**Product**
A two-axis servo pan and tilt head that aims a small camera or range sensor.

**Who needs it and why**
- Hobbyists, schools and small robot builders who buy online. They want a head that works when unpacked and takes parts from their drawer.
- Returns come from transit damage, burnt-out drives and broken drive trains.

**Goals**
- Payload: 0.3 kg, its centre 70 mm from the tilt axis, held at any tilt angle on a level base.
- Travel: 180° about each axis.
- At 6 V: 375°/s unloaded and 0.98 N m at stall, on each axis.
- Users should be able to reuse the structural parts in other standard-servo builds.

**Limits**
- Height with the payload face on top: 130 mm at most.
- Moving head, measured along the tilt axis: 75 mm at most.
- Mass without payload: 200 g at most.

**Must fit**
- Standard-size servos: body within 41 × 20 mm apart from the cable exit, four M4 fixings on 48.5 × 10 mm. The base bolts down on the same pattern.
- Standard 25-tooth, 5.9 mm servo spline with an M3 centre thread.
- Payload face: four M3 holes on a 14 mm circle.
- Three-way 2.54 mm servo plug; command pulse of 1 to 2 ms every 20 ms.
- Supply of 4.8 to 7.2 V, with no more than 2 A drawn by each axis.

**Use and abuse**
- Indoors, 0 to 40 °C, household dust, no water.
- A command beyond the travel, or an axis held still under power for a minute, must do no harm.
- Survives a 1 m drop in its shipping carton.

**Volume and cost**
- 20,000 heads a year.
- A cheap product: cost decides between solutions that meet the limits.
- Processes and suppliers are open.

---

**What the payload asks of each axis**

Tilt works against gravity: 0.3 kg × 9.81 × 0.07 m = 0.21 N m with the payload out level. Pan lifts nothing on a level base, but its shaft takes the overhang. The stall target of 0.98 N m is far above either, so it sizes the drive. Both axes get the same servo, which gives 40,000 servos a year from one set of tools.

**Holding the payload from both sides**

A single L-shaped arm on the tilt shaft is cheapest, but a 10 N knock sideways on the payload face, 56.5 mm from the axis, puts 0.57 N m of bending on a short spline. I use a U bracket. One arm is screwed to the tilt horn; the other runs on a flanged 3 × 8 × 4 mm bearing on the same axis. The two supports are about 58 mm apart, so the bending from the same knock becomes about 10 N across each.

Over its screw heads the moving head is 64 mm wide. The web lies 56.5 mm from the tilt axis, the tilt axis 12.8 mm above the pan horn and the horn face 45 mm above the servo's bottom: 114.3 mm in all.

**One bracket between the axes**

The servo bracket has a floor on the pan horn, two tabs for the tilt servo's lugs and a back wall for the second bearing. Its floor offers three horn patterns, for reuse. I put the pan axis under the one 21.25 mm from the tilt axis, so the payload also shifts sideways as the head pans.

Both brackets are 2 mm 5052 aluminium, about 14 cm³ together, or 37 g. The same shapes in steel would add some 70 g and break the mass limit. At 20,000 a year a progressive die pays for itself, and it asks for constant thickness and bends of one sheet thickness inside. Black anodising follows; the U's bearing seat is reamed after it, because the coating would spoil the 8.02 mm slip fit.

**Finding 0.98 N m inside a standard servo**

The inside of the case is 17.7 mm wide, which admits a 17 mm brushed motor: 18,000 rpm at 6 V, 6.75 mN m at 2.28 A. The speed target would allow a ratio of 288 without friction; I take about 255, which leaves some speed for the gears to use up. Three stages would need about 6.3:1 each. With 10-tooth pinions that means a 63-tooth wheel, 19 mm across even at module 0.3, which doesn't fit. Four stages do: 10:51, 10:52, 10:36 and 12:32, which make 254.6:1.

With each gear on its own pin in a row, the motor would sit 39 mm from the output. I fold the train instead. The first and third gears share a middle pin, and the second gear turns above the motor on a pin in a moulded hood. The motor axis is then 20.5 mm from the output.

18,000 / 254.6 × 6 gives 424°/s before gear friction. The same motor wound for 16,000 rpm would give 377°/s, and about 0.03 mN m of drag at the motor, 0.5% of its stall torque, would already take it below 375°/s; four greased meshes drag more. The faster winding draws more current: 2.28 A at stall on 6 V and 2.7 A on 7.2 V. So the board limits it to 1.86 A, or 5.5 mN m. With 92% efficiency assumed for each stage, 5.5 × 254.6 × 0.92⁴ gives 1.00 N m.

**Teeth for the slow end**

At stall the last mesh carries 0.98 N m / 8.1 mm = 120 N. On a 4.4 mm face at module 0.5, with a Lewis factor of 0.36, that is about 150 MPa at the root. Moulded plastic gears would be cheaper but can't bear it. The output gear is sintered steel, because one die forms teeth, spline and keyway. The wheels and the two fast pinions are hobbed brass; the two slower pinions are phosphor bronze. Wheels are pressed on knurled seats.

**A short shaft under an overhung load**

With the payload out level on the far side, its centre is 91 mm from the pan axis. With the head's own parts that is about 0.3 N m. Two 6 × 10 × 2.5 mm bearings carry it, 10.3 mm apart between centres, at about 29 N each. To gain that spacing, the lower one sits in a recess under the gear, on a spigot of the case. At stall the teeth add 130 N × 7.45 / 10.3 = 94 N on the lower one; its static rating is to be checked. The compound gears run on hardened 1.5 mm pins; bronze bushes spread the pin loads over the plastic at three of their four ends.

**Knowing the angle, and where it ends**

A potentiometer under the output gear is turned through a keyed acetal insert. The controller slows before each end and ignores commands beyond it. If someone forces the head by hand, a steel pin in the output gear meets a post in the top case 5° past the travel. After one second of stall the current drops to 0.7 A, which leaves 0.7² × 2.6 Ω = 1.3 W in the motor.

**Case and horn**

Three mouldings in PA6-GF30 split at 5.5 and 24 mm height, so gears go in from above and the board from below. Four 2 × 28 mm screws hold all three. The deck is a shallow tray that keeps the grease. The horn is moulded in the same nylon with its spline, and four screws tie it to a bracket: 0.98 N m / (4 × 7 mm) = 35 N each.

**Bought parts and leads**

Motor, potentiometer, bearings, pins, bushes, screws, grommets and leads are bought. Plugs and wires bear 3 A. The leads hang free, and the tilt lead needs a loose loop because it pans with the bracket.

**Order of assembly, and repair**

Each servo is built around the middle case. A peg enters a third hole in the motor, so it can't be fitted with reversed polarity. Four tapered guides line up the top case before its bushes reach the pins.

The bracket floor is screwed to the pan horn first, since the tilt servo then covers those heads. The U slides on sideways, clearing horn pilot and standoff by 0.05 mm as drawn, with arms that spring to take up scatter, and is screwed to the horn. Its bearing is then pushed in from outside and held by the pivot screw. A user can replace the tilt servo by undoing the U and four lug screws.

**Check against the brief**

- Payload: 0.21 N m against a continuous rating of 0.33 N m. Motor heating is to be tested.
- Travel of 180°: met by the mechanism, with stops at 95° each way; the angle for each pulse is to be tested with the firmware. On a flush mount the deck is 30.8 mm below the tilt axis, so a payload reaching lower hits it at full tilt and needs a raised mount.
- Speed: met by calculation if the gears and their grease drag no more than 0.78 mN m at the motor; to be tested. 375°/s takes 15,912 rpm, so drag may slow the motor by 2,088 rpm, or 11.6% of its 18,000, and 0.116 × 6.75 = 0.78 mN m.
- Stall torque: 1.00 N m on an assumed efficiency; to be tested. Below 91.5% a stage the current limit must rise toward 2 A.
- Height: met, 114.3 of 130 mm. Width: met, 64 of 75 mm.
- Mass: met by estimate, 165 of 200 g (two servos of 55 g, brackets 37 g, the rest horns and fixings).
- Servo pattern, spline, payload holes and plug: met, with a 40.7 × 19.7 mm body (limit 41 × 20), lugs on 48.5 × 10 mm, 25 teeth on 5.9 mm, four 3.2 mm holes on 14 mm and three ways at 2.54 mm. Pulse: to be tested with the controller's firmware.
- Current: limited to 1.86 A by the firmware; to be tested, at both ends of the 4.8 to 7.2 V supply.
- Reuse: met by the bracket's spare horn patterns. Its four spare holes at the lugs' pitch are 4 mm, too tight for M4, and must be opened to 4.5 mm.
- Command past the end: left to the firmware, so to be tested, as are the one-minute stall, dust and temperature.
- Carton drop: to be tested. There is no slip clutch, so the packing must keep blows from turning the axes.
- Cost: not costed; quotes must come before release.

Weak spots still open: the gears are unhardened, so backlash grows with use; the buyer must name a running life. The short pan spline limits a side push on the payload face to an estimated 10 N; more needs a bearing under the bracket. Nothing holds the tilt when power is off except friction; if the buyer wants it held, a brake must be added.

design.py (build123d, millimetres) builds the pieces and their assembly, and ends with product, the parts list, where each made piece names the folder of its shop programs. Its other words: bodies: what moves as one, the first standing still; joins: how the copies of a body hold; joints: a tree, each at 0 in the pose drawn; couples: gears, screws, belts and cables; cables: drawn only; order: each copy with the way it comes from, and how far; show: about six seconds of the product at work; stands: false if it is held, hung or bolted down; mounted: what a wall, door or bench holds; carries: the load of its use; yearly: how many are made in a year; spec: the ratings, loads, sizes and flows of such a product; drives: what moves each axis; tools: tool points with their payload. Part 1 of 2:

FILE: design.py
"""Two-axis pan and tilt head: two standard metal-gear servos, a multi-purpose bracket and a long U bracket."""
from math import acos, cos, pi, radians, sin, tan

from build123d import *


PAN_POSE = 3
TILT_POSE = -43
TRAVEL = 90  # each way
OVERTRAVEL = 5  # from the end of travel to the stop

# ---- Lead-ins: of seats and shaft ends, and of the small gears, pins and bushes
LEAD_IN, FINE_LEAD_IN = 0.3, 0.2

# ---- Servo case. Origin on the output axis at the bottom face, x toward the motor, z along the shaft
CASE_L, CASE_W, CASE_R = 40.7, 19.7, 1.2
SHAFT_FROM_END = 10.1
CASE_MID = CASE_L / 2 - SHAFT_FROM_END
CASE_END = CASE_L - SHAFT_FROM_END
WALL, FLOOR = 1.0, 1.2
DRAFT, ROOT_R = 0.6, 0.3
BLEND_R = 0.3
COVER_SEAM, TOP_SEAM = 5.5, 24
COVER_CHAMFER, COVER_END_CHAMFER = 0.7, 1.8
DIMPLE_D, DIMPLE_DEPTH = 3, 0.2  # in the middle of the bottom face
CASE_SCREW_INSET, CASE_SCREW_SEAT = 2.2, 2
CASE_SCREW_L = 28
CORNER_R = 2  # boss round each case screw
TAPPER_D, TAPPER_PILOT, TAPPER_CLEAR, TAPPER_PITCH = 2, 1.6, 2.2, 0.6  # thread-forming screws
LUG_Z, LUG_T, LUG_SPAN, LUG_W, LUG_R = 27, 2.5, 54, 18.6, 1.5
LUG_PITCH, LUG_ROW, LUG_HOLE, LUG_SLOT = 48.5, 10, 4.4, 2.6  # standard servo mounting pattern
GUSSET_T, GUSSET_H = 1.2, 2
SHOULDER_Z, PLATEAU_Z, PANEL_Z, NOSE_Z = 34.8, 36.8, 38, 39
PLATEAU_W = 19.2
RAMP_FROM, RAMP_END_Z = 24, 34
PANEL_FROM, PANEL_TO, PANEL_W = 12, 23.4, 18
LABEL_X, LABEL_L, LABEL_W, LABEL_DEPTH = 17.7, 9, 15, 0.1
CRESCENT_X, CRESCENT_R, CRESCENT_Z = 18.5, 8.5, 37.2
COLLAR_D, COLLAR_Z, NOSE_D, NOSE_HOLE = 14.5, 37.8, 12.2, 7.6
BUSH_BOSS_D = 6.3
GROMMET_NOSE = (7, 4, 3)  # wide, high, long
GROMMET_SEAT, GROMMET_FLANGE = (5.6, 3), (7, 4, 1)
GROMMET_SQUEEZE = 0.5  # the cover presses the neck onto the lead

# ---- Inside the case
DECK_UNDER, DECK_Z, MOTOR_FACE_Z = 22, 23.4, 21
LOW_CEILING, CEILING = 33.3, 35.7
LOCATING_PLAY = 0.05  # guides in the top case, ribs in the cover, pilots in the deck
GUIDE_L, GUIDE_W, GUIDE_H, GUIDE_TAPER = 2, 1.4, 2.8, 5
HOOD_D, HOOD_UNDER, HOOD_Z, PIN_BOSS_D = 7.2, 25.7, 26.7, 4  # over the motor pinion
SPIGOT_FOOT_D, SPIGOT_FOOT_FLAT, SPIGOT_BORE, SPIGOT_PLAY = 6.6, 2.5, 3.4, 0.03  # the lower bearing slides on
RIB_XS, RIB_T, RIB_REACH = (-3.8, 12.5), 1, 1.4  # hold the board down
POST_T, POST_FROM, CRADLE_PLAY = 3.6, 5.3, 0.1  # end stops
MOTOR_D, MOTOR_L, MOTOR_BOSS, MOTOR_SHAFT = 17, 15, 5, 1.5
MOTOR_SCREW_PITCH, MOTOR_SCREW_D, MOTOR_SCREW_L, MOTOR_TAG_PITCH = 12, 1.6, 4, 11
MOTOR_SCREW_Z, MOTOR_SCREW_SEAT_D, MOTOR_HOLE_L = 23.1, 3.5, 2.2
MOTOR_KEY_R, MOTOR_KEY_D, MOTOR_KEY_L = 5.5, 1.6, 2  # a peg in the can's third hole sets the polarity
POT_D, POT_EAR_Z, POT_EAR_T, POT_SCREW_PITCH, POT_SCREW_L = 9.2, 17.5, 1, 13, 5
POT_SHAFT, POT_FLATS, POT_TAG_X, POT_TAG_PITCH = 3, 1.6, 7, 2.54
POT_BUSH_D, POT_BUSH_L, POT_GAP = 4.5, 1.2, 0.2  # its pilot in the deck
BOARD_Z, BOARD_T, BOARD_GAP, BOARD_FROM = 3.6, 1.0, 0.3, -7.4
BOARD_TAG_HOLE, BOARD_WIRE_HOLE, LEAD_PAD_X, LEAD_PAD_PITCH = 1.7, 0.8, -1.5, 2.2
BEARING_D, BEARING_OD, BEARING_W = 6, 10, 2.5  # MR106
LOWER_BEARING_Z, UPPER_BEARING_Z = 25.3, 35.6
SHAFT_FLOAT, JOURNAL_PLAY, CASE_PRESS = 0.15, 0.015, 0.05  # of the upper bearing, which is shut in between shoulder and case
JOURNAL_D, JOURNAL_Z = BEARING_D - JOURNAL_PLAY, UPPER_BEARING_Z - SHAFT_FLOAT

# ---- Gear train, 255:1. Each stage: module, pinion teeth, wheel teeth, profile shift of the wheel
# Teeth, pins and thrust faces run in a lithium grease that is safe for plastics, NLGI 2, 0.3 g a servo
STAGES = [(0.3, 10, 51, 0.1), (0.3, 10, 52, -0.4), (0.4, 10, 36, -0.15), (0.5, 12, 32, 0)]
PINION_SHIFT = 0.4
PINIONS = [(module, pinion, PINION_SHIFT) for module, pinion, wheel, shift in STAGES]
WHEELS = [(module, wheel, shift) for module, pinion, wheel, shift in STAGES]
MIDDLE_X, PIN_PITCH = 11.2, 9.3  # working centres of the last stage, and of the other three
MOTOR_X = MIDDLE_X + PIN_PITCH
BACKLASH = 0.02  # off each tooth
END_PLAY, GEAR_GAP = 0.1, 0.6  # at each thrust face; between gears that pass over one another, which is more than their floats together
PRESS, THIRD_PRESS = 0.015, 0.02  # interference of the wheels on their pinions, whose knurled seats are drawn plain
KNURL_D, KNURL_ROOT_D, KNURL_RIDGES = 1.53, 1.36, 24  # of the motor shaft: only its ridges bite into the pinion, which spares the rim
LIGHT_PRESS = 0.01  # of the stop pin and the bearings that sit in metal
BEARING_SEAT = BEARING_OD - LIGHT_PRESS
PIN_D, PIN_BORE, PIN_SEAT = 1.5, 1.55, 1.52  # bores of the gears; seats in the bushes and the hood, where the pins are shut in
BUSH_D, BUSH_L, BUSH_PRESS, BUSH_PROUD = 4.5, 1.7, 0.04, 0.2  # spread the pins' loads over the plastic
MIDDLE_PIN_L, SECOND_PIN_L = 15, 10
MOTOR_PINION_Z, MOTOR_PINION_L = 23.2, 2.2
FIRST_Z, FIRST_FACE, FIRST_SEAT, FIRST_L = 23.8, 1, 2.4, 3.2
SECOND_Z, SECOND_FACE, SECOND_SEAT = 25.3, 1.3, 3
SECOND_HUB_D, SECOND_RECESS_D, SECOND_RECESS_L = 10, 8, 3.7
THIRD_Z, THIRD_FACE, THIRD_SEAT, THIRD_PINION_FACE = FIRST_Z + FIRST_L + END_PLAY, 2.8, 5, 5.1
THIRD_SEAT_L = 3  # stands proud of the wheel as its thrust face, so that the teeth pass under the second pin's bush
THIRD_WHEEL_Z = THIRD_Z + THIRD_PINION_FACE
SECOND_HUB_L, SECOND_PINION_FACE = THIRD_WHEEL_Z - GEAR_GAP - SECOND_Z, THIRD_SEAT_L + GEAR_GAP
LOWER_BUSH_Z, UPPER_BUSH_Z = FIRST_Z - END_PLAY - BUSH_L, THIRD_WHEEL_Z + THIRD_SEAT_L + END_PLAY
MIDDLE_PIN_Z, SECOND_PIN_Z = LOWER_BUSH_Z, UPPER_BUSH_Z + BUSH_L - END_PLAY - SECOND_PIN_L
OUTPUT_FACE, OUTPUT_HUB_D, OUTPUT_SHOULDER_D, OUTPUT_RELIEF_D, OUTPUT_RELIEF_L = 4.4, 12, 6.7, 8, 0.3
OUTPUT_TOP = THIRD_WHEEL_Z - GEAR_GAP
OUTPUT_Z = OUTPUT_TOP - OUTPUT_FACE
INSERT_D, INSERT_L, INSERT_PRESS = 5, 2.5, 0.06
SLOT_PLAY, SLOT_END_PLAY = 0.02, 0.1  # the insert's press closes its slot snugly on the flats
KEY_R, KEY_W, KEY_L = 3.1, 2, 2  # of the insert
GATE_FLAT = 1.9  # from the insert's axis, opposite the key: it keeps the gate's vestige off the seat
INSERT_Z = LOWER_BEARING_Z + BEARING_W + OUTPUT_RELIEF_L
STOP_R, STOP_PIN_D, STOP_PIN_Z, STOP_PIN_L = 5.8, 2, 28.3, 6
SPLINE_TEETH, SPLINE_D, SPLINE_ROOT_D, SPLINE_LAND = 25, 5.9, 5.3, 0.08  # 25T standard servo spline, V serration
SPLINE_PRESS, SPLINE_END_D, SPLINE_MOUTH_D = 0.03, 5.2, 6.2  # the horn is a push fit, led in by a chamfer on each
# The spline's size limits a side push on the payload face to about 10 N
SPLINE_Z, SHAFT_TOP, NECK_D, NECK_L = 39.3, 42.9, 5.2, 0.8
SHAFT_THREAD, SHAFT_TAP_DRILL, SHAFT_THREAD_L = 3, 2.5, 7

# ---- Horn
HORN_D, HORN_T, HORN_FACE, HORN_HUB_D = 21, 2.5, 45, 9
HORN_WEB, HORN_RECESS_D, HORN_PILOT_D, HORN_PILOT_H = 1, 5.8, 7.8, 1
HORN_BOSS_D, HORN_BOSS_L, HORN_RIB_T = 5, 5, 3.5
HORN_SCREW_D, HORN_SCREW_L, HORN_SCREW_PITCH, HORN_SCREW_PILOT = 2.5, 7, 0.8, 2.1  # thread-forming; they fill the brackets' holes and so clock them
HORN_SCREW_HEAD = (4, 0.8)

# ---- Both brackets
SHEET, BEND_R = 2, 2
PATTERN_HOLE, PATTERN_PCD, PATTERN_SMALL = 8, 14, 2.6  # standard servo horn pattern

# ---- Long U. Origin in the middle of the web's outer face
U_W, U_SPAN, U_AXIS = 24, 60, 56.5
U_ARM_HOLES, U_HOLE = (17, 35), 3
U_WEB_HOLE_PITCH, U_WEB_HOLE, U_WEB_PATTERN_SMALL = 36, 3.4, 3.2  # ISO 273 clearance for the payload's M3 screws

# ---- Idler pivot, F693 flanged bearing on a self-clinching standoff
IDLER_D, IDLER_OD, IDLER_W, IDLER_FLANGE_D, IDLER_FLANGE_T = 3, 8, 4, 9.5, 0.9
IDLER_SEAT = IDLER_OD + 0.02  # a slip fit
IDLER_Y = U_SPAN / 2 + IDLER_FLANGE_T  # its outer face
CLINCH_HOLE, STANDOFF_L, PIVOT_SCREW_L = 4.2, 4, 8

# ---- Multi-purpose bracket. Origin on the floor's outer face, midway between the two front horn patterns
BRACKET_L, BRACKET_DEPTH, BRACKET_H, BRACKET_R = 58, 37, 25.5, 3
AXIS_HEIGHT = 12.8  # tilt axis over the floor's outer face
PATTERN_PITCH, PATTERN_BACK = 22, 10
BAY_L = 41  # between the tabs, and the length of the back wall
TAB_H, TAB_HOLE, RELIEF_W, RELIEF_PAST = 23, 4.2, 2, 2
EAR_BACK, EAR_HOLE = 14.5, 4
BACK_Y = IDLER_Y - IDLER_W - STANDOFF_L + SHEET
FRONT_Y = BACK_Y - BRACKET_DEPTH
SERVO_Y = HORN_FACE + SHEET - U_SPAN / 2  # bottom face of the tilt servo
TAB_Y = SERVO_Y - LUG_Z

# ---- Machine screws
M3_HEAD, M4_HEAD = (5.5, 2), (7, 2.6)  # JIS B 1111 pan heads
LUG_SCREW_L, LUG_NUT = 10, (7, 3.2)  # DIN 557 square nut

# ---- Leads
WIRE_D, POT_WIRE_D = 1.3, 0.9
POT_LOOP_X, POT_LOOP_R = -3, 2.9  # slack that lets the board be soldered outside the case
PLUG_L, PLUG_W, PLUG_T, PLUG_PITCH = 14, 8, 2.7, 2.54  # three-way JR servo plug
CONTACT_X, CONTACT_L, CONTACT_W, CONTACT_PIN = 3, 10, 1.7, 0.7

ON = (Align.CENTER, Align.CENTER, Align.MIN)
UNDER = (Align.CENTER, Align.CENTER, Align.MAX)
CASE_SCREWS = [(CASE_MID + i * (CASE_L / 2 - CASE_SCREW_INSET), j * (CASE_W / 2 - CASE_SCREW_INSET)) for i in (-1, 1) for j in (-1, 1)]
LUG_HOLES = [(CASE_MID + i * LUG_PITCH / 2, j * LUG_ROW / 2) for i in (-1, 1) for j in (-1, 1)]
MOTOR_SCREWS = [(MOTOR_X, j * MOTOR_SCREW_PITCH / 2) for j in (-1, 1)]
POT_SCREWS = [(0, j * POT_SCREW_PITCH / 2) for j in (-1, 1)]
PATTERN = [(PATTERN_PCD / 2, 0), (0, PATTERN_PCD / 2), (-PATTERN_PCD / 2, 0), (0, -PATTERN_PCD / 2)]
FLOOR_PATTERNS = [(-PATTERN_PITCH / 2, 0), (PATTERN_PITCH / 2, 0), (0, PATTERN_BACK)]
EAR_HOLES = [(i * LUG_PITCH / 2, y) for i in (-1, 1) for y in (0, LUG_ROW)]
MOTOR_TAGS = [(MOTOR_X, j * MOTOR_TAG_PITCH / 2) for j in (-1, 1)]
LEAD_PADS = [(LEAD_PAD_X, j * LEAD_PAD_PITCH) for j in (-1, 0, 1)]
POT_PADS = [(POT_TAG_X, j * POT_TAG_PITCH) for j in (-1, 0, 1)]
PLUG_WAYS = [(0, j * PLUG_PITCH, 0) for j in (-1, 0, 1)]


def level(z):
    return Plane.XY.offset(z)


def tip_d(gear):
    module, teeth, shift = gear
    return module * (teeth + 2 + 2 * shift)


def toothed(gear, z=0):
    """The outline of a 20 degree involute gear at height z, with a tooth on +x."""
    module, teeth, shift = gear
    pressure = radians(20)
    pitch_r = module * teeth / 2
    base_r = pitch_r * cos(pressure)
    root_r, tip_r = tip_d(gear) / 2 - 2.25 * module, tip_d(gear) / 2
    thickness = module * (pi / 2 + 2 * shift * tan(pressure)) - BACKLASH

    def flank(r, tooth, side):
        roll = acos(min(base_r / r, 1))
        angle = 2 * pi * tooth / teeth + side * (thickness / 2 / pitch_r + tan(pressure) - pressure - tan(roll) + roll)
        return r * cos(angle), r * sin(angle)

    start_r = max(root_r, base_r)
    radii = [start_r + (tip_r - start_r) * k / 4 for k in range(5)]
    with BuildSketch(level(z)) as outline:
        with BuildLine():
            for tooth in range(teeth):
                for side in (-1, 1):
                    Spline([flank(r, tooth, side) for r in radii])
                    if root_r < start_r:
                        Line(flank(root_r, tooth, side), flank(start_r, tooth, side))
                RadiusArc(flank(tip_r, tooth, -1), flank(tip_r, tooth, 1), -tip_r)
                RadiusArc(flank(root_r, tooth, 1), flank(root_r, tooth + 1, -1), -root_r)
        make_face()
    return outline.sketch


def serration(press=0):
    """The corners of the spline, made smaller across by the press."""
    corners = []
    for tooth in range(SPLINE_TEETH):
        for d, middle in ((SPLINE_D, tooth), (SPLINE_ROOT_D, tooth + 0.5)):
            for side in (-1, 1):
                angle = 2 * pi * middle / SPLINE_TEETH + side * SPLINE_LAND / d
                corners.append(((d - press) / 2 * cos(angle), (d - press) / 2 * sin(angle)))
    return corners


def splined(press=0):
    with BuildSketch(level(SPLINE_Z)) as outline:
        Polygon(*serration(press), align=None)
    return outline.sketch


def half_section(points):
    """A half section from (diameter, z) corners, to be revolved about z."""
    with BuildSketch(Plane.XZ) as section:
        with BuildLine():
            Polyline([(d / 2, z) for d, z in points], close=True)
        make_face()
    return section.sketch


def disc(z, d, *centres):
    with BuildSketch(level(z)) as discs:
        with Locations(*centres or [(0, 0)]):
            Circle(d / 2)
    return discs.sketch


def socket(d, mouth_z, end_z, x=0, lead=LEAD_IN):
    """The room of a bore at x on the centre line, with a lead-in at its mouth."""
    inward = lead if end_z > mouth_z else -lead
    with BuildPart() as room:
        revolve(half_section([(0, mouth_z), (d + 2 * lead, mouth_z), (d, mouth_z + inward), (d, end_z), (0, end_z)]))
    return Pos(x, 0) * room.part


def case_outline(z):
    with BuildSketch(level(z)) as outline:
        with Locations((CASE_MID, 0)):
            RectangleRounded(CASE_L, CASE_W, CASE_R)
    return outline.sketch


def room_outline(z, gap=0, corner_r=CORNER_R):
    """The room inside the case walls and the four screw bosses, less a gap all round."""
    reach = CASE_SCREW_INSET + corner_r + gap
    with BuildSketch(level(z)) as outline:
        with Locations((CASE_MID, 0)):
            Rectangle(CASE_L - 2 * (WALL + gap), CASE_W - 2 * (WALL + gap))
            with GridLocations(CASE_L, CASE_W, 2, 2):
                RectangleRounded(2 * reach, 2 * reach, corner_r + gap, mode=Mode.SUBTRACT)
    return outline.sketch


def drafted_room(low, high, rounded=False):
    """The same room, narrowing upward by the draft; rounded: where it meets its ceiling."""
    reach = CASE_SCREW_INSET + CORNER_R + (high - low) * tan(radians(DRAFT))
    with BuildPart() as room:
        with BuildSketch(level(low)):
            with Locations((CASE_MID, 0)):
                Rectangle(CASE_L - 2 * WALL, CASE_W - 2 * WALL)
        extrude(amount=high - low, taper=DRAFT)
        with BuildSketch(level(high)):
            with Locations((CASE_MID, 0)):
                with GridLocations(CASE_L, CASE_W, 2, 2):
                    RectangleRounded(2 * reach, 2 * reach, reach - CASE_SCREW_INSET)
        extrude(amount=low - high, taper=DRAFT, mode=Mode.SUBTRACT)
        if rounded:
            fillet(room.faces().sort_by(Axis.Z)[-1].edges(), ROOT_R)
    return room.part


def lead_notch():
    """The grommet's seat in the end wall, half in the cover and half in the middle case."""
    with BuildSketch(Plane.YZ.offset(-SHAFT_FROM_END)) as notch:
        with Locations((0, COVER_SEAM)):
            RectangleRounded(*GROMMET_SEAT, 0.5)
    return notch.sketch


def ramp(drop=0):
    """What lies over the sloping motor end of the top case, seen from the side."""
    with BuildSketch(Plane.XZ) as wedge:
        with BuildLine():
            Polyline((RAMP_FROM, PLATEAU_Z - drop), (CASE_END, RAMP_END_Z - drop), (CASE_END, NOSE_Z), (RAMP_FROM, NOSE_Z), close=True)
        make_face()
    return wedge.sketch


def plateau_outline(z, width, end):
    with BuildSketch(level(z)) as outline:
        Circle(width / 2)
        Rectangle(end, width, align=(Align.MIN, Align.CENTER))
    return outline.sketch


# ======== Servo case

def make_bottom_cover():
    notch = CASE_SCREW_INSET + CORNER_R
    with BuildPart() as cover:
        extrude(case_outline(COVER_SEAM), amount=-COVER_SEAM, taper=DRAFT)
        chamfer(cover.faces().sort_by(Axis.Z)[0].edges(), COVER_CHAMFER)
        with BuildSketch(Plane.XZ):
            with Locations((-SHAFT_FROM_END, 0), (CASE_END, 0)):
                RegularPolygon(COVER_END_CHAMFER, 4)
        extrude(amount=CASE_W, both=True, mode=Mode.SUBTRACT)
        # The board lies on the steps over the four screw heads
        extrude(room_outline(COVER_SEAM), amount=BOARD_Z - COVER_SEAM, mode=Mode.SUBTRACT)
        extrude(room_outline(BOARD_Z, corner_r=CORNER_R + WALL), amount=FLOOR - BOARD_Z, mode=Mode.SUBTRACT)
        floor_ends = cover.edges().filter_by(Axis.Y).filter_by_position(Axis.Z, FLOOR - 0.1, FLOOR + 0.1).sort_by(Axis.X)
        chamfer([floor_ends[0], floor_ends[-1]], WALL)
        fillet(cover.edges().filter_by(Axis.X).filter_by_position(Axis.Z, FLOOR - 0.1, FLOOR + 0.1), ROOT_R)
        with BuildSketch():
            with Locations((CASE_MID, 0)):
                with GridLocations(CASE_L, CASE_W, 2, 2):
                    RectangleRounded(2 * notch, 2 * notch, CORNER_R)
        extrude(amount=CASE_SCREW_SEAT, mode=Mode.SUBTRACT)
        extrude(disc(0, TAPPER_CLEAR, *CASE_SCREWS), amount=COVER_SEAM, mode=Mode.SUBTRACT)
        extrude(disc(0, DIMPLE_D, (CASE_MID, 0)), amount=DIMPLE_DEPTH, mode=Mode.SUBTRACT)
        extrude(lead_notch(), amount=2 * WALL, mode=Mode.SUBTRACT)
    return cover.part


def make_middle_case():
    inner_y = CASE_W / 2 - WALL
    rib_z = BOARD_Z + BOARD_T + END_PLAY
    guide_span = CASE_L - 2 * (CASE_SCREW_INSET + CORNER_R + LOCATING_PLAY)
    with BuildPart() as case:
        extrude(case_outline(COVER_SEAM), amount=TOP_SEAM - COVER_SEAM, taper=DRAFT)
        add(drafted_room(COVER_SEAM, DECK_UNDER, rounded=True), mode=Mode.SUBTRACT)
        # The deck is a tray that keeps the grease; four guides at its ends locate the top case
        with BuildSketch(level(TOP_SEAM)):
            with Locations((CASE_MID, 0)):
                Rectangle(guide_span - 2 * GUIDE_L, 2 * (inner_y - LOCATING_PLAY))
        extrude(amount=DECK_Z - TOP_SEAM, mode=Mode.SUBTRACT)
        with BuildSketch(level(TOP_SEAM)):
            with Locations((CASE_MID, 0)):
                with GridLocations(guide_span - GUIDE_L, 2 * (inner_y - LOCATING_PLAY) - GUIDE_W, 2, 2):
                    Rectangle(GUIDE_L, GUIDE_W)
        extrude(amount=GUIDE_H, taper=GUIDE_TAPER)
        # Ribs hold the board down and locate the cover
        with BuildSketch(level(DECK_UNDER)):
            with Locations([(x, j * (inner_y - (RIB_REACH - WALL / 2) / 2)) for x in RIB_XS for j in (-1, 1)]):
                Rectangle(RIB_T + 0.4, RIB_REACH + WALL / 2)
        extrude(amount=COVER_SEAM - DECK_UNDER, taper=DRAFT)
        with Locations([(x, j * (inner_y - LOCATING_PLAY - (RIB_REACH - 0.3) / 2), rib_z) for x in RIB_XS for j in (-1, 1)]):
            Box(RIB_T, RIB_REACH - 0.3, COVER_SEAM - rib_z, align=ON)
        # Under the deck: the motor's pads and peg, the floor of the lower bush and the potentiometer's bosses
        with BuildSketch(level(DECK_UNDER)):
            with Locations((MOTOR_X, 0)):
                Circle(MOTOR_BOSS / 2 + WALL)
                SlotCenterToCenter(MOTOR_SCREW_PITCH, MOTOR_SCREW_D + 1.6, rotation=90)
            with Locations((MIDDLE_X, 0)):
                Circle(BUSH_BOSS_D / 2)
        extrude(amount=MOTOR_FACE_Z - DECK_UNDER)
        extrude(disc(DECK_UNDER, MOTOR_KEY_D, (MOTOR_X + MOTOR_KEY_R, 0)), amount=MOTOR_FACE_Z - MOTOR_KEY_L - DECK_UNDER, taper=2)
        with BuildSketch(level(DECK_UNDER)):
            with Locations(POT_SCREWS):
                Circle(TAPPER_PILOT / 2 + WALL)
            with GridLocations(0, POT_SCREW_PITCH / 2 + inner_y, 1, 2):
                Rectangle(TAPPER_PILOT + 2 * WALL, inner_y - POT_SCREW_PITCH / 2)
        extrude(amount=POT_EAR_Z - DECK_UNDER, taper=DRAFT)
        extrude(disc(POT_EAR_Z, TAPPER_PILOT, *POT_SCREWS), amount=POT_SCREW_L - POT_EAR_T + 0.7, mode=Mode.SUBTRACT)
        # Spigot for the lower output bearing; its foot is flattened to pass the first wheel
        spigot_d, spigot_top = BEARING_D - SPIGOT_PLAY, LOWER_BEARING_Z + BEARING_W - END_PLAY
        revolve(half_section([(0, DECK_Z), (spigot_d, DECK_Z), (spigot_d, spigot_top - LEAD_IN), (spigot_d - 2 * LEAD_IN, spigot_top), (0, spigot_top)]))
        with BuildSketch(level(DECK_Z)):
            Circle(SPIGOT_FOOT_D / 2)
            with Locations((SPIGOT_FOOT_FLAT, 0)):
                Rectangle(SPIGOT_FOOT_D, SPIGOT_FOOT_D, align=(Align.MIN, Align.CENTER), mode=Mode.SUBTRACT)
        extrude(amount=LOWER_BEARING_Z - DECK_Z)
        extrude(disc(DECK_UNDER, SPIGOT_BORE), amount=spigot_top - DECK_UNDER, mode=Mode.SUBTRACT)
        add(socket(POT_BUSH_D + 2 * LOCATING_PLAY, DECK_UNDER, DECK_UNDER + POT_BUSH_L), mode=Mode.SUBTRACT)
        # The hood over the motor pinion is open toward the first wheel, and carries the second pin
        with BuildSketch(level(DECK_Z)):
            with Locations((MOTOR_X, 0)):
                Circle(HOOD_D / 2)
            with Locations((MIDDLE_X + tip_d(WHEELS[0]) / 2 + 0.3, 0)):
                Rectangle(HOOD_D, HOOD_D, align=(Align.MAX, Align.CENTER), mode=Mode.SUBTRACT)
        extrude(amount=HOOD_Z - DECK_Z, taper=DRAFT)
        add(socket(MOTOR_BOSS, MOTOR_FACE_Z, HOOD_UNDER, MOTOR_X), mode=Mode.SUBTRACT)
        boss_top = SECOND_Z + SECOND_RECESS_L - END_PLAY
        extrude(disc(HOOD_UNDER, PIN_BOSS_D, (MOTOR_X, 0)), amount=boss_top - HOOD_UNDER, taper=DRAFT)
        # Seats of the second pin and of the middle pin's lower bush
        add(socket(PIN_SEAT, boss_top, SECOND_PIN_Z, MOTOR_X, FINE_LEAD_IN), mode=Mode.SUBTRACT)
        add(socket(BUSH_D - BUSH_PRESS, DECK_Z, LOWER_BUSH_Z, MIDDLE_X, FINE_LEAD_IN), mode=Mode.SUBTRACT)
        extrude(disc(MOTOR_FACE_Z, MOTOR_SCREW_D + 0.2, *MOTOR_SCREWS), amount=DECK_Z - MOTOR_FACE_Z, mode=Mode.SUBTRACT)
        extrude(disc(MOTOR_SCREW_Z, MOTOR_SCREW_SEAT_D, *MOTOR_SCREWS), amount=DECK_Z - MOTOR_SCREW_Z, mode=Mode.SUBTRACT)
        # The long screw holes narrow from both ends
        extrude(disc(COVER_SEAM, TAPPER_CLEAR + 0.2, *CASE_SCREWS), amount=(TOP_SEAM - COVER_SEAM) / 2, taper=DRAFT, mode=Mode.SUBTRACT)
        extrude(disc(TOP_SEAM, TAPPER_CLEAR + 0.2, *CASE_SCREWS), amount=(COVER_SEAM - TOP_SEAM) / 2, taper=DRAFT, mode=Mode.SUBTRACT)
        extrude(lead_notch(), amount=2 * WALL, mode=Mode.SUBTRACT)
    return case.part


def gear_room():
    """The hollow of the top case, with the two end stops and the bushes' bosses left standing in it."""
    stop_x, stop_y = STOP_R * sin(radians(OVERTRAVEL)), STOP_R * cos(radians(OVERTRAVEL))
    upper_w = PLATEAU_W - 2 * WALL - 0.1
    with BuildPart() as room:
        add(drafted_room(TOP_SEAM, LOW_CEILING))
        extrude(plateau_outline(LOW_CEILING, upper_w, CASE_END - CASE_SCREW_INSET - CORNER_R - 0.2), amount=CEILING - LOW_CEILING)
        fillet(room.faces().sort_by(Axis.Z)[-1].edges(), ROOT_R)
        extrude(ramp(FLOOR), amount=CASE_W, both=True, mode=Mode.SUBTRACT)
        with Locations(((PANEL_FROM + PANEL_TO) / 2, 0, CEILING)):
            Box(PANEL_TO - PANEL_FROM - 2 * FLOOR, PANEL_W - 2 * FLOOR, PANEL_Z - FLOOR - CEILING, align=ON)
        extrude(disc(UPPER_BUSH_Z + BUSH_PROUD, BUSH_BOSS_D, (MIDDLE_X, 0), (MOTOR_X, 0)), amount=BUSH_L, mode=Mode.SUBTRACT)
        # Each post is joined to wall and ceiling, and takes the stop pin in a cradle
        with BuildSketch(level(OUTPUT_TOP + GEAR_GAP)):
            with Locations([(stop_x + POST_T / 2, j * (POST_FROM + CASE_W / 2) / 2) for j in (-1, 1)]):
                Rectangle(POST_T, CASE_W / 2 - POST_FROM)
            with Locations([(stop_x, j * stop_y) for j in (-1, 1)]):
                Circle((STOP_PIN_D + CRADLE_PLAY) / 2, mode=Mode.SUBTRACT)
        extrude(amount=CEILING - OUTPUT_TOP - GEAR_GAP, mode=Mode.SUBTRACT)
    return room.part


def make_top_case():
    lug_top = LUG_Z + LUG_T
    with BuildPart() as case:
        extrude(case_outline(TOP_SEAM), amount=LUG_Z - TOP_SEAM)
        extrude(case_outline(LUG_Z), amount=SHOULDER_Z - LUG_Z, taper=DRAFT)
        extrude(plateau_outline(RAMP_END_Z, PLATEAU_W, CASE_END - CASE_R), amount=PLATEAU_Z - RAMP_END_Z)
        extrude(ramp(), amount=CASE_W, both=True, mode=Mode.SUBTRACT)
        # Label panel, with the middle pin's boss before it and a crescent behind it
        with BuildSketch(level(PLATEAU_Z)):
            with Locations(((PANEL_FROM + PANEL_TO) / 2, 0)):
                RectangleRounded(PANEL_TO - PANEL_FROM, PANEL_W, 0.6)
            with Locations((MIDDLE_X, 0)):
                Circle(BUSH_BOSS_D / 2)
        extrude(amount=PANEL_Z - PLATEAU_Z)
        with BuildSketch(level(PANEL_Z)):
            with Locations((LABEL_X, 0)):
                RectangleRounded(LABEL_L, LABEL_W, 0.6)
        extrude(amount=-LABEL_DEPTH, mode=Mode.SUBTRACT)
        with BuildSketch(level(SHOULDER_Z)):
            with Locations((CRESCENT_X, 0)):
                Circle(CRESCENT_R)
            with Locations((PANEL_TO, 0)):
                Rectangle(CASE_W, CASE_W, align=(Align.MIN, Align.CENTER), mode=Mode.INTERSECT)
        extrude(amount=CRESCENT_Z - SHOULDER_Z)
        # Stepped boss of the upper output bearing
        extrude(disc(PLATEAU_Z, COLLAR_D), amount=COLLAR_Z - PLATEAU_Z)
        extrude(disc(COLLAR_Z, NOSE_D), amount=NOSE_Z - COLLAR_Z)
        fillet(case.edges().filter_by(GeomType.CIRCLE).filter_by(lambda edge: edge.is_closed and edge.radius > NOSE_HOLE / 2), BLEND_R)
        # Lugs with open-sided holes, and a gusset between each pair
        with BuildSketch(level(LUG_Z)):
            with Locations((CASE_MID, 0)):
                RectangleRounded(LUG_SPAN, LUG_W, LUG_R)
                with GridLocations(LUG_SPAN, LUG_ROW, 2, 2):
                    Rectangle(LUG_SPAN - LUG_PITCH, LUG_SLOT, mode=Mode.SUBTRACT)
            with Locations(LUG_HOLES):
                Circle(LUG_HOLE / 2, mode=Mode.SUBTRACT)
        extrude(amount=LUG_T)
        with BuildSketch(Plane.XZ):
            with Locations((CASE_MID, lug_top)):
                Trapezoid(LUG_SPAN - 1, GUSSET_H, 18, align=(Align.CENTER, Align.MIN))
        extrude(amount=GUSSET_T / 2, both=True)
        add(gear_room(), mode=Mode.SUBTRACT)
        seat, seat_top = BEARING_OD - CASE_PRESS, UPPER_BEARING_Z + BEARING_W
        revolve(half_section([(0, CEILING), (seat + 2 * LEAD_IN, CEILING), (seat, CEILING + LEAD_IN), (seat, seat_top), (NOSE_HOLE, seat_top), (NOSE_HOLE, NOSE_Z), (0, NOSE_Z)]), mode=Mode.SUBTRACT)
        for x in (MIDDLE_X, MOTOR_X):
            add(socket(BUSH_D - BUSH_PRESS, UPPER_BUSH_Z + BUSH_PROUD, UPPER_BUSH_Z + BUSH_L, x, FINE_LEAD_IN), mode=Mode.SUBTRACT)
        extrude(disc(UPPER_BUSH_Z + BUSH_L, BUSH_D / 2, (MIDDLE_X, 0)), amount=END_PLAY, mode=Mode.SUBTRACT)
        extrude(disc(TOP_SEAM, TAPPER_PILOT, *CASE_SCREWS), amount=CASE_SCREW_SEAT + CASE_SCREW_L + 0.8 - TOP_SEAM, mode=Mode.SUBTRACT)
    return case.part


# ======== Gears

def seated_pinion(gear, face, seat, seat_l, seat_first=False):
    """A pinion that runs on a pin, with the seat for its wheel above the teeth. The pin enters at the teeth, or with seat_first at the seat."""
    top = face + seat_l
    with BuildPart() as pinion:
        extrude(toothed(gear), amount=face)
        revolve(half_section([(0, face), (seat, face), (seat, top - FINE_LEAD_IN), (seat - FINE_LEAD_IN, top), (0, top)]))
        add(socket(PIN_BORE, *((top, 0) if seat_first else (0, top)), lead=FINE_LEAD_IN), mode=Mode.SUBTRACT)
    return pinion.part


def plain_wheel(gear, face, bore):
    with BuildPart() as wheel:
        extrude(toothed(gear), amount=face)
        add(socket(bore, face, 0, lead=FINE_LEAD_IN), mode=Mode.SUBTRACT)
    return wheel.part


def make_motor_pinion():
    return plain_wheel(PINIONS[0], MOTOR_PINION_L, MOTOR_SHAFT)


def make_first_pinion():
    return seated_pinion(PINIONS[1], FIRST_L - FIRST_FACE, FIRST_SEAT + PRESS, FIRST_FACE)


def make_first_wheel():
    return plain_wheel(WHEELS[0], FIRST_FACE, FIRST_SEAT)


def make_second_pinion():
    return seated_pinion(PINIONS[2], SECOND_PINION_FACE, SECOND_SEAT + PRESS, SECOND_HUB_L - SECOND_RECESS_L, seat_first=True)


def make_second_wheel():
    """Its hollow hub sits over the hood and lifts the pinion to the third wheel."""
    with BuildPart() as wheel:
        extrude(toothed(WHEELS[1]), amount=SECOND_FACE)
        extrude(disc(SECOND_FACE, SECOND_HUB_D), amount=SECOND_HUB_L - SECOND_FACE)
        extrude(disc(0, SECOND_RECESS_D), amount=SECOND_RECESS_L, mode=Mode.SUBTRACT)
        add(socket(SECOND_SEAT, SECOND_HUB_L, SECOND_RECESS_L, lead=FINE_LEAD_IN), mode=Mode.SUBTRACT)
    return wheel.part


def make_third_pinion():
    return seated_pinion(PINIONS[3], THIRD_PINION_FACE, THIRD_SEAT + THIRD_PRESS, THIRD_SEAT_L)


def make_third_wheel():
    return plain_wheel(WHEELS[2], THIRD_FACE, THIRD_SEAT)


def insert_key(z, play=0):
    with BuildSketch(level(z)) as key:
        Rectangle(KEY_R - play, KEY_W, align=(Align.MIN, Align.CENTER))
    return key.sketch


def shaft_profile():
    """The turned outside of the output shaft, as (diameter, z) corners from the neck down to the gear."""
    neck_z = SPLINE_Z - NECK_L
    return [(JOURNAL_D - 2 * LEAD_IN, neck_z), (JOURNAL_D, neck_z - LEAD_IN), (JOURNAL_D, JOURNAL_Z), (OUTPUT_SHOULDER_D, JOURNAL_Z), (OUTPUT_SHOULDER_D, OUTPUT_TOP)]


def recess_profile():
    """The bearing recess and the insert's socket, as (diameter, z) corners from the mouth inward."""
    recess_top = LOWER_BEARING_Z + BEARING_W
    return [(BEARING_SEAT + 2 * LEAD_IN, LOWER_BEARING_Z), (BEARING_SEAT, LOWER_BEARING_Z + LEAD_IN), (BEARING_SEAT, recess_top), (OUTPUT_RELIEF_D, recess_top), (OUTPUT_RELIEF_D, INSERT_Z),
            (INSERT_D + 2 * LEAD_IN, INSERT_Z), (INSERT_D, INSERT_Z + LEAD_IN), (INSERT_D, INSERT_Z + INSERT_L)]


def make_output_gear():
    """Gear, shaft and spline in one, at the servo's heights. The stop pin lies on -x at mid travel."""
    thread_z = SHAFT_TOP - SHAFT_THREAD_L
    with BuildPart() as gear:
        extrude(splined(), amount=SHAFT_TOP - SPLINE_Z)
        revolve(half_section([(SPLINE_END_D, SHAFT_TOP), (SPLINE_END_D + 2, SHAFT_TOP), (SPLINE_END_D + 2, SHAFT_TOP - 1)]), mode=Mode.SUBTRACT)
        revolve(half_section([(0, SPLINE_Z), (NECK_D, SPLINE_Z), (NECK_D, SPLINE_Z - NECK_L), *shaft_profile(), (0, OUTPUT_TOP)]))
        extrude(toothed(WHEELS[3], OUTPUT_Z), amount=OUTPUT_FACE)
        extrude(disc(LOWER_BEARING_Z, OUTPUT_HUB_D), amount=OUTPUT_Z - LOWER_BEARING_Z)
        revolve(half_section([(0, LOWER_BEARING_Z), *recess_profile(), (SHAFT_TAP_DRILL, INSERT_Z + INSERT_L),
                              (SHAFT_TAP_DRILL, thread_z), (SHAFT_THREAD, thread_z), (SHAFT_THREAD, SHAFT_TOP), (0, SHAFT_TOP)]), mode=Mode.SUBTRACT)
        extrude(insert_key(INSERT_Z), amount=INSERT_L, mode=Mode.SUBTRACT)
        add(socket(STOP_PIN_D - LIGHT_PRESS, OUTPUT_TOP, STOP_PIN_Z, -STOP_R, FINE_LEAD_IN), mode=Mode.SUBTRACT)
    return gear.part


def pot_flats(z, play=0, end_play=0):
    with BuildSketch(level(z)) as flats:
        Circle((POT_SHAFT + end_play) / 2)
        Rectangle(POT_FLATS + play, 2 * POT_SHAFT, mode=Mode.INTERSECT)
    return flats.sketch


def make_drive_insert():
    """Keyed and pressed into the output gear; the funnel of its slot turns the potentiometer's flats into line."""
    with BuildPart() as insert:
        Cylinder((INSERT_D + INSERT_PRESS) / 2, INSERT_L, align=ON)
        chamfer(insert.edges().sort_by(Axis.Z)[-1], LEAD_IN)
        extrude(insert_key(0, LOCATING_PLAY), amount=KEY_L)
        split(bisect_by=Plane.YZ.offset(-GATE_FLAT), keep=Keep.TOP)
        extrude(pot_flats(0, SLOT_PLAY, SLOT_END_PLAY), amount=INSERT_L, mode=Mode.SUBTRACT)
        chamfer(insert.faces().sort_by(Axis.Z)[0].inner_wires()[0].edges(), LEAD_IN)
    return insert.part


def make_horn():
    """Round horn, at the servo's heights."""
    seat_z = SHAFT_TOP + HORN_WEB
    with BuildPart() as horn:
        extrude(disc(HORN_FACE, HORN_D), amount=-HORN_T)
        extrude(disc(HORN_FACE - HORN_T, HORN_HUB_D), amount=SPLINE_Z - HORN_FACE + HORN_T, taper=1)
        fillet(horn.edges().filter_by(GeomType.CIRCLE).filter_by(lambda edge: edge.radius < PATTERN_PCD / 2), BLEND_R)
        with BuildSketch(level(HORN_FACE - HORN_T)):
            with Locations(PATTERN):
                Circle(HORN_BOSS_D / 2)
            Rectangle(PATTERN_PCD, HORN_RIB_T)
            Rectangle(HORN_RIB_T, PATTERN_PCD)
        extrude(amount=HORN_T - HORN_BOSS_L)
        revolve(half_section([(0, HORN_FACE), (HORN_PILOT_D, HORN_FACE), (HORN_PILOT_D, HORN_FACE + HORN_PILOT_H - LEAD_IN), (HORN_PILOT_D - 2 * LEAD_IN, HORN_FACE + HORN_PILOT_H), (0, HORN_FACE + HORN_PILOT_H)]))
        # Splined socket, whose funnel takes the ends off its teeth
        extrude(splined(SPLINE_PRESS), amount=SHAFT_TOP - SPLINE_Z, mode=Mode.SUBTRACT)
        revolve(half_section([(0, SPLINE_Z), (SPLINE_MOUTH_D, SPLINE_Z), (0, SPLINE_Z + SPLINE_MOUTH_D / 2)]), mode=Mode.SUBTRACT)
        extrude(disc(SHAFT_TOP, SHAFT_THREAD + 0.2), amount=HORN_WEB, mode=Mode.SUBTRACT)
        extrude(disc(seat_z, HORN_RECESS_D), amount=HORN_T, mode=Mode.SUBTRACT)
        extrude(disc(HORN_FACE, HORN_SCREW_PILOT, *PATTERN), amount=-HORN_BOSS_L, mode=Mode.SUBTRACT)
    return horn.part


def board_outline():
    with BuildSketch() as outline:
        add(room_outline(0, BOARD_GAP))
        with Locations((BOARD_FROM, 0)):
            Rectangle(CASE_L, CASE_W, align=(Align.MIN, Align.CENTER), mode=Mode.INTERSECT)
    return outline.sketch


def make_control_board():
    """Fitted with its parts toward the bottom cover."""
    with BuildPart() as board:
        extrude(board_outline(), amount=BOARD_T)
        extrude(disc(0, BOARD_TAG_HOLE, *MOTOR_TAGS), amount=BOARD_T, mode=Mode.SUBTRACT)
        extrude(disc(0, BOARD_WIRE_HOLE, *LEAD_PADS, *POT_PADS), amount=BOARD_T, mode=Mode.SUBTRACT)
    return board.part


# ======== Brackets

def horn_pattern(plane, *centres, hole=PATTERN_HOLE, small=PATTERN_SMALL):
    with BuildSketch(plane) as holes:
        with Locations(*centres):
            Circle(hole / 2)
            with Locations(PATTERN):
                Circle(small / 2)
    return holes.sketch


def bent_channel(front, back, height):
    """The section of a sheet with a flange bent up at y = front and at y = back."""
    with BuildSketch(Plane.YZ) as section:
        with Locations(((front + back) / 2, height)):
            RectangleRounded(back - front, 2 * height, BEND_R + SHEET)
            RectangleRounded(back - front - 2 * SHEET, 2 * (height - SHEET), BEND_R, mode=Mode.SUBTRACT)
            Rectangle(2 * (back - front), 2 * height, align=(Align.CENTER, Align.MIN), mode=Mode.SUBTRACT)
    return section.sketch


def make_u_bracket():
    with BuildPart() as bracket:
        extrude(bent_channel(-U_SPAN / 2, U_SPAN / 2, U_AXIS), amount=U_W / 2, both=True)
        with BuildSketch(Plane.XZ.offset(U_SPAN / 2), Plane.XZ.offset(SHEET - U_SPAN / 2)):
            with Locations((0, U_AXIS)):
                Circle(U_W / 2)
        extrude(amount=-SHEET)
        extrude(horn_pattern(Plane.XZ, (0, U_AXIS)), amount=U_SPAN, mode=Mode.SUBTRACT)
        extrude(horn_pattern(Plane.XZ, (0, U_AXIS), hole=IDLER_SEAT), amount=-U_SPAN, mode=Mode.SUBTRACT)
        chamfer(bracket.faces().sort_by(Axis.Y)[-1].inner_wires().sort_by(SortBy.LENGTH)[-1].edges(), LEAD_IN)
        with BuildSketch(Plane.XZ):
            with Locations([(0, z) for z in U_ARM_HOLES]):
                Circle(U_HOLE / 2)
        extrude(amount=U_SPAN, both=True, mode=Mode.SUBTRACT)
        # Payload face
        extrude(horn_pattern(Plane.XY, (0, 0), small=U_WEB_PATTERN_SMALL), amount=SHEET, mode=Mode.SUBTRACT)
        extrude(disc(0, U_WEB_HOLE, (0, -U_WEB_HOLE_PITCH / 2), (0, U_WEB_HOLE_PITCH / 2)), amount=SHEET, mode=Mode.SUBTRACT)
    return bracket.part


def make_servo_bracket():
    bend = BEND_R + SHEET
    tab_w, tab_x = (BRACKET_L - BAY_L) / 2, (BRACKET_L + BAY_L) / 4
    with BuildPart() as bracket:
        # Floor, with an ear behind each tab and a relief beside it
        with BuildSketch() as floor:
            with Locations((0, TAB_Y + bend)):
                Rectangle(BRACKET_L, EAR_BACK - TAB_Y - bend, align=(Align.CENTER, Align.MIN))
                Rectangle(BAY_L, BACK_Y - TAB_Y - 2 * bend, align=(Align.CENTER, Align.MIN))
                Rectangle(BAY_L - 2 * RELIEF_W, TAB_Y + bend - FRONT_Y, align=(Align.CENTER, Align.MAX))
                with GridLocations(BAY_L - RELIEF_W, 0, 2, 1):
                    SlotOverall(2 * RELIEF_PAST, RELIEF_W, rotation=90, mode=Mode.SUBTRACT)
            ears = floor.vertices().filter_by_position(Axis.Y, EAR_BACK - 0.1, EAR_BACK + 0.1).sort_by(Axis.X)
            fillet([ears[0], ears[-1], *floor.vertices().group_by(Axis.Y)[0]], BRACKET_R)
            fillet(floor.vertices().filter_by(lambda v: abs(abs(v.X) - BAY_L / 2) + abs(v.Y - EAR_BACK) < 0.1), SHEET / 2)
            with Locations(EAR_HOLES):
                Circle(EAR_HOLE / 2, mode=Mode.SUBTRACT)
        extrude(amount=SHEET)
        extrude(horn_pattern(Plane.XY, *FLOOR_PATTERNS), amount=SHEET, mode=Mode.SUBTRACT)
        # Back wall, with a pivot hole for either way round of the servo
        with BuildSketch(Plane.YZ):
            with Locations((BACK_Y - bend, bend)):
                Circle(bend)
                Circle(BEND_R, mode=Mode.SUBTRACT)
                Rectangle(bend, bend, align=(Align.MIN, Align.MAX), mode=Mode.INTERSECT)
        extrude(amount=BAY_L / 2, both=True)
        with BuildSketch(Plane.XZ.offset(-BACK_Y)) as wall:
            with Locations((0, bend)):
                Rectangle(BAY_L, BRACKET_H - bend, align=(Align.CENTER, Align.MIN))
            fillet(wall.vertices().group_by(Axis.Y)[-1], BRACKET_R)
            with Locations((-CASE_MID, AXIS_HEIGHT), (CASE_MID, AXIS_HEIGHT)):
                Circle(CLINCH_HOLE / 2, mode=Mode.SUBTRACT)
        extrude(amount=SHEET)
        # Tabs for the servo's lugs
        with BuildSketch(Plane.YZ.offset(-tab_x), Plane.YZ.offset(tab_x)):
            with Locations((TAB_Y + bend, bend)):
                Circle(bend)
                Circle(BEND_R, mode=Mode.SUBTRACT)
                Rectangle(bend, bend, align=(Align.MAX, Align.MAX), mode=Mode.INTERSECT)
        extrude(amount=tab_w / 2, both=True)
        with BuildSketch(Plane.XZ.offset(-TAB_Y)) as tabs:
            with Locations((-tab_x, bend), (tab_x, bend)):
                Rectangle(tab_w, TAB_H - bend, align=(Align.CENTER, Align.MIN))
            fillet(tabs.vertices().group_by(Axis.Y)[-1], BRACKET_R)
            with Locations((0, AXIS_HEIGHT)):
                with GridLocations(LUG_PITCH, LUG_ROW, 2, 2):
                    Circle(TAB_HOLE / 2, mode=Mode.SUBTRACT)
        extrude(amount=-SHEET)
    return bracket.part


# ======== Bought parts

def make_screw(d, length, head_d, head_h, point=0):
    """Pan head screw with a cross recess; point: the length of a thread-forming tip."""
    tip_l, tip = (point, d / 2) if point else (0.12 * d, 0.76 * d)
    with BuildPart() as screw:
        Cylinder(head_d / 2, head_h, align=ON)
        fillet(screw.edges().sort_by(Axis.Z)[-1], 0.6 * head_h)
        revolve(half_section([(0, 0), (d, 0), (d, tip_l - length), (tip, -length), (0, -length)]))
        with BuildSketch(Plane.XZ, Plane.YZ):
            with Locations((0, head_h)):
                Trapezoid(0.58 * head_d, 0.75 * head_h, 55, rotation=180, align=(Align.CENTER, Align.MIN))
        extrude(amount=0.11 * d, both=True, mode=Mode.SUBTRACT)
    return screw.part


def make_square_nut(d, side, height):
    with BuildPart() as nut:
        Box(side, side, height, align=ON)
        revolve(half_section([(d, 0), (1.5 * side, 0), (1.5 * side, height - side / 7), (side, height), (d, height)]), mode=Mode.INTERSECT)
    return nut.part


def make_standoff():
    """Its head lies flush in the back wall; its end bears on the idler's inner ring."""
    with BuildPart() as standoff:
        extrude(disc(0, CLINCH_HOLE), amount=STANDOFF_L)
        extrude(disc(0, IDLER_D), amount=STANDOFF_L, mode=Mode.SUBTRACT)
    return standoff.part


def make_bush():
    """The pin enters at z = 0."""
    with BuildPart() as bush:
        Cylinder(BUSH_D / 2, BUSH_L, align=ON)
        chamfer(bush.edges().sort_by(Axis.Z)[-1], END_PLAY)
        add(socket(PIN_SEAT, 0, BUSH_L, lead=FINE_LEAD_IN), mode=Mode.SUBTRACT)
    return bush.part


def make_ring(bore, outside, width, flange=None, shield_d=None):
    """A bearing's ring."""
    with BuildPart() as ring:
        extrude(disc(0, outside), amount=width)
        if flange:
            extrude(disc(0, flange[0]), amount=flange[1])
        extrude(disc(0, bore), amount=width, mode=Mode.SUBTRACT)
        if shield_d:
            extrude(disc(0, shield_d), amount=0.2, mode=Mode.SUBTRACT)
            extrude(disc(width, shield_d), amount=-0.2, mode=Mode.SUBTRACT)
    return ring.part


def make_pin(d, length):
    with BuildPart() as pin:
        Cylinder(d / 2, length, align=ON)
        chamfer(pin.edges().filter_by(GeomType.CIRCLE), FINE_LEAD_IN)
    return pin.part


def make_motor_can():
    """Origin in the middle of the front face."""
    tag_l = MOTOR_FACE_Z - MOTOR_L - BOARD_Z + 0.8
    with BuildPart() as can:
        Cylinder(MOTOR_D / 2, MOTOR_L, align=UNDER)
        chamfer(can.edges().sort_by(Axis.Z)[-1], 0.5)
        extrude(disc(0, MOTOR_BOSS - LOCATING_PLAY), amount=1.5)
        extrude(disc(-MOTOR_L, MOTOR_BOSS), amount=-0.8)
        with Locations([(0, y, -MOTOR_L) for x, y in MOTOR_TAGS]):
            Box(1.5, 0.3, tag_l, align=UNDER)
        extrude(disc(-2.5, 12.4), amount=4 - MOTOR_L, mode=Mode.SUBTRACT)
        extrude(disc(1.5, MOTOR_SHAFT + 0.04), amount=-1.7 - MOTOR_L, mode=Mode.SUBTRACT)
        extrude(disc(0, MOTOR_SCREW_D, *[(0, y) for x, y in MOTOR_SCREWS]), amount=-MOTOR_HOLE_L, mode=Mode.SUBTRACT)
        extrude(disc(0, MOTOR_KEY_D + 4 * LOCATING_PLAY, (MOTOR_KEY_R, 0)), amount=-MOTOR_HOLE_L, mode=Mode.SUBTRACT)
    return can.part

def make_motor_rotor():
    knurl_z = MOTOR_PINION_Z - MOTOR_FACE_Z
    with BuildPart() as rotor:
        extrude(disc(-MOTOR_L - 0.1, MOTOR_SHAFT), amount=MOTOR_L + 0.1 + knurl_z)
        with BuildSketch(level(knurl_z)):
            Circle(KNURL_D / 2)
            with PolarLocations(KNURL_D / 2, KNURL_RIDGES):
                RegularPolygon((KNURL_D - KNURL_ROOT_D) / 2, 4, mode=Mode.SUBTRACT)
        extrude(amount=MOTOR_PINION_L - LEAD_IN)
        with Locations((0, 0, knurl_z + MOTOR_PINION_L - LEAD_IN)):
            Cone(KNURL_ROOT_D / 2, KNURL_ROOT_D / 2 - FINE_LEAD_IN, LEAD_IN, align=ON)
        extrude(disc(-2.6, 3.5), amount=4.2 - MOTOR_L)
        with BuildSketch(level(-3.5)):
            Circle(6)
            with PolarLocations(5, 3):
                Rectangle(4, 1.5, mode=Mode.SUBTRACT)
        extrude(amount=-8)
    return rotor.part


def make_pot_body():
    """At the servo's heights."""
    back = POT_EAR_Z - POT_EAR_T
    with BuildPart() as pot:
        extrude(disc(back, POT_D), amount=DECK_UNDER - POT_GAP - back)
        extrude(disc(DECK_UNDER - POT_GAP, POT_BUSH_D), amount=POT_BUSH_L)
        with BuildSketch(level(back)):
            SlotCenterToCenter(POT_SCREW_PITCH, 3.6, rotation=90)
            with Locations([(0, y) for x, y in POT_PADS]):
                Rectangle(POT_TAG_X + 0.7, 1.2, align=(Align.MIN, Align.CENTER))
            with Locations(POT_SCREWS):
                Circle(TAPPER_CLEAR / 2, mode=Mode.SUBTRACT)
        extrude(amount=POT_EAR_T)
        extrude(disc(back + 1, POT_SHAFT + 0.05), amount=DECK_UNDER + POT_BUSH_L - back, mode=Mode.SUBTRACT)
        extrude(disc(back + 1, 7.2), amount=1.6, mode=Mode.SUBTRACT)
    return pot.part


def make_pot_shaft():
    wiper_z = POT_EAR_Z - POT_EAR_T + 1.05
    with BuildPart() as shaft:
        extrude(disc(wiper_z, 7), amount=1.5)
        extrude(disc(wiper_z, POT_SHAFT), amount=INSERT_Z - 0.2 - wiper_z)
        extrude(pot_flats(INSERT_Z - 0.2), amount=INSERT_L - 0.1)
        chamfer(shaft.faces().sort_by(Axis.Z)[-1].edges(), LEAD_IN)
    return shaft.part


def make_grommet():
    """Origin on the outer face of the case's end wall, x pointing in."""
    neck = (GROMMET_SEAT[0], GROMMET_SEAT[1] + GROMMET_SQUEEZE, WALL + 0.03)
    with BuildPart() as grommet:
        for (wide, high, long), x in ((GROMMET_NOSE, -GROMMET_NOSE[2]), (neck, 0), (GROMMET_FLANGE, neck[2])):
            with BuildSketch(Plane.YZ.offset(x)):
                RectangleRounded(wide, high, 0.5)
            extrude(amount=long)
        chamfer(grommet.faces().sort_by(Axis.X)[0].edges(), 0.4)
        with BuildSketch(Plane.YZ):
            SlotOverall(3 * WIRE_D + 0.1, WIRE_D + 0.1)
        extrude(amount=CASE_W, both=True, mode=Mode.SUBTRACT)
    return grommet.part


def make_plug():
    """The wires enter at x = 0; windows on +z show the three contacts. The two bevels key it."""
    with BuildPart() as plug:
        Box(PLUG_L, PLUG_W, PLUG_T, align=(Align.MIN, Align.CENTER, Align.CENTER))
        chamfer(plug.edges().filter_by(Axis.X).group_by(Axis.Z)[0], 0.7)
        with Locations(PLUG_WAYS):
            Box(2 * (CONTACT_X + CONTACT_L), CONTACT_W, CONTACT_W, mode=Mode.SUBTRACT)
            with Locations((PLUG_L, 0, 0)):
                Box(12, 0.9, 0.9, mode=Mode.SUBTRACT)
            with Locations((9, 0, PLUG_T / 2)):
                Box(2.5, CONTACT_W, PLUG_T, mode=Mode.SUBTRACT)
    return plug.part


def make_contact():
    """The crimped socket in each way of the plug"""
    with BuildPart() as contact:
        with BuildSketch(Plane.YZ.offset(CONTACT_X)):
            Rectangle(CONTACT_W, CONTACT_W)
            Rectangle(CONTACT_PIN, CONTACT_PIN, mode=Mode.SUBTRACT)
        extrude(amount=CONTACT_L)
    return contact.part


# ======== Places

TILT_AXIS = Pos(0, 0, U_AXIS) * Rot(0, TILT_POSE, 0)
BRACKET = TILT_AXIS * Pos(CASE_MID, 0, AXIS_HEIGHT) * Rot(0, 180, 0)
TILT_SERVO = TILT_AXIS * Pos(0, SERVO_Y, 0) * Rot(90, 0, 0)
PAN_SERVO = TILT_AXIS * Pos(CASE_MID + PATTERN_PITCH / 2, 0, AXIS_HEIGHT + HORN_FACE) * Rot(0, 0, 90 + PAN_POSE) * Rot(180, 0, 0)
SERVOS = [PAN_SERVO, TILT_SERVO]
POSES = [PAN_POSE, TILT_POSE]
OUTPUTS = [servo * Rot(0, 0, pose) for servo, pose in zip(SERVOS, POSES)]
IDLER = Pos(0, IDLER_Y, U_AXIS) * Rot(90, 0, 0)
OVER = Rot(180, 0, 0)
BUSHES = [Pos(MIDDLE_X, 0, LOWER_BUSH_Z + BUSH_L) * OVER, Pos(MIDDLE_X, 0, UPPER_BUSH_Z), Pos(MOTOR_X, 0, UPPER_BUSH_Z)]
PAN_PLUG = Pos(74, 109, PLUG_W / 2) * Rot(0, 0, -30) * Rot(90, 0, 0)
TILT_PLUG = Pos(-27, 112, 34) * Rot(0, 0, 170) * Rot(0, -8, 0) * Rot(15, 0, 0)


def meshed(stage, toward, wheel_angle=0):
    """Turns a stage's pinion, which lies in the direction toward from its wheel, so that their teeth interleave."""
    module, pinion, wheel, shift = STAGES[stage]
    return Rot(0, 0, toward + 180 + (180 - wheel * (wheel_angle - toward)) / pinion)


def in_servos(place, piece):
    return [servo * place * piece for servo in SERVOS]


def on_outputs(place, piece):
    return [output * place * piece for output in OUTPUTS]


if __name__ == "__main__":
    bearing_inner, bearing_outer = make_ring(BEARING_D, 7.2, BEARING_W), make_ring(7.3, BEARING_OD, BEARING_W, shield_d=9)
    third_pinion, case_screw = make_third_pinion(), make_screw(TAPPER_D, CASE_SCREW_L, 3.5, 1.4, 1)
    horn_screw, pot_screw = make_screw(HORN_SCREW_D, HORN_SCREW_L, *HORN_SCREW_HEAD, 0.8), make_screw(TAPPER_D, POT_SCREW_L, 3.5, 1.4, 0.8)
    motor_screw, lug_screw, lug_nut, plug = make_screw(MOTOR_SCREW_D, MOTOR_SCREW_L, 3.2, 1.3), make_screw(4, LUG_SCREW_L, *M4_HEAD), make_square_nut(4, *LUG_NUT), make_plug()
    bush, contact = make_bush(), make_contact()
    assembly = Compound(children=[
        Pos(0, 0, 0) * make_u_bracket(),  # U bracket-1
        BRACKET * make_servo_bracket(),  # Servo bracket-1
        *in_servos(Pos(), make_top_case()),  # Top case
        *in_servos(Pos(), make_middle_case()),  # Middle case
        *in_servos(Pos(), make_bottom_cover()),  # Bottom cover
        *[servo * Pos(x, y, CASE_SCREW_SEAT) * OVER * case_screw for servo in SERVOS for x, y in CASE_SCREWS],  # Case screw
        *in_servos(Pos(MOTOR_X, 0, MOTOR_FACE_Z), make_motor_can()),  # Motor can
        *in_servos(Pos(MOTOR_X, 0, MOTOR_FACE_Z), make_motor_rotor()),  # Motor rotor
        *[servo * Pos(x, y, MOTOR_SCREW_Z) * motor_screw for servo in SERVOS for x, y in MOTOR_SCREWS],  # Motor screw
        *in_servos(Pos(MOTOR_X, 0, MOTOR_PINION_Z + MOTOR_PINION_L) * meshed(0, 0) * OVER, make_motor_pinion()),  # Motor pinion
        *in_servos(Pos(MIDDLE_X, 0, FIRST_Z), make_first_wheel()),  # First wheel
        *in_servos(Pos(MIDDLE_X, 0, FIRST_Z + FIRST_L) * meshed(1, 180) * OVER, make_first_pinion()),  # First pinion
        *in_servos(Pos(MOTOR_X, 0, SECOND_Z), make_second_wheel()),  # Second wheel
        *in_servos(Pos(MOTOR_X, 0, SECOND_Z + SECOND_HUB_L + SECOND_PINION_FACE) * meshed(2, 0) * OVER, make_second_pinion()),  # Second pinion
        *in_servos(Pos(MIDDLE_X, 0, THIRD_WHEEL_Z + THIRD_FACE) * OVER, make_third_wheel()),  # Third wheel
        *[servo * Pos(MIDDLE_X, 0, THIRD_Z) * meshed(3, 0, pose) * third_pinion for servo, pose in zip(SERVOS, POSES)],  # Third pinion
        *on_outputs(Pos(), make_output_gear()),  # Output gear
        *on_outputs(Pos(-STOP_R, 0, STOP_PIN_Z), make_pin(STOP_PIN_D, STOP_PIN_L)),  # Stop pin
        *on_outputs(Pos(0, 0, INSERT_Z), make_drive_insert()),  # Drive insert
        *in_servos(Pos(MIDDLE_X, 0, MIDDLE_PIN_Z), make_pin(PIN_D, MIDDLE_PIN_L)),  # Middle pin
        *in_servos(Pos(MOTOR_X, 0, SECOND_PIN_Z), make_pin(PIN_D, SECOND_PIN_L)),  # Second pin
        *[servo * place * bush for servo in SERVOS for place in BUSHES],  # Pin bush
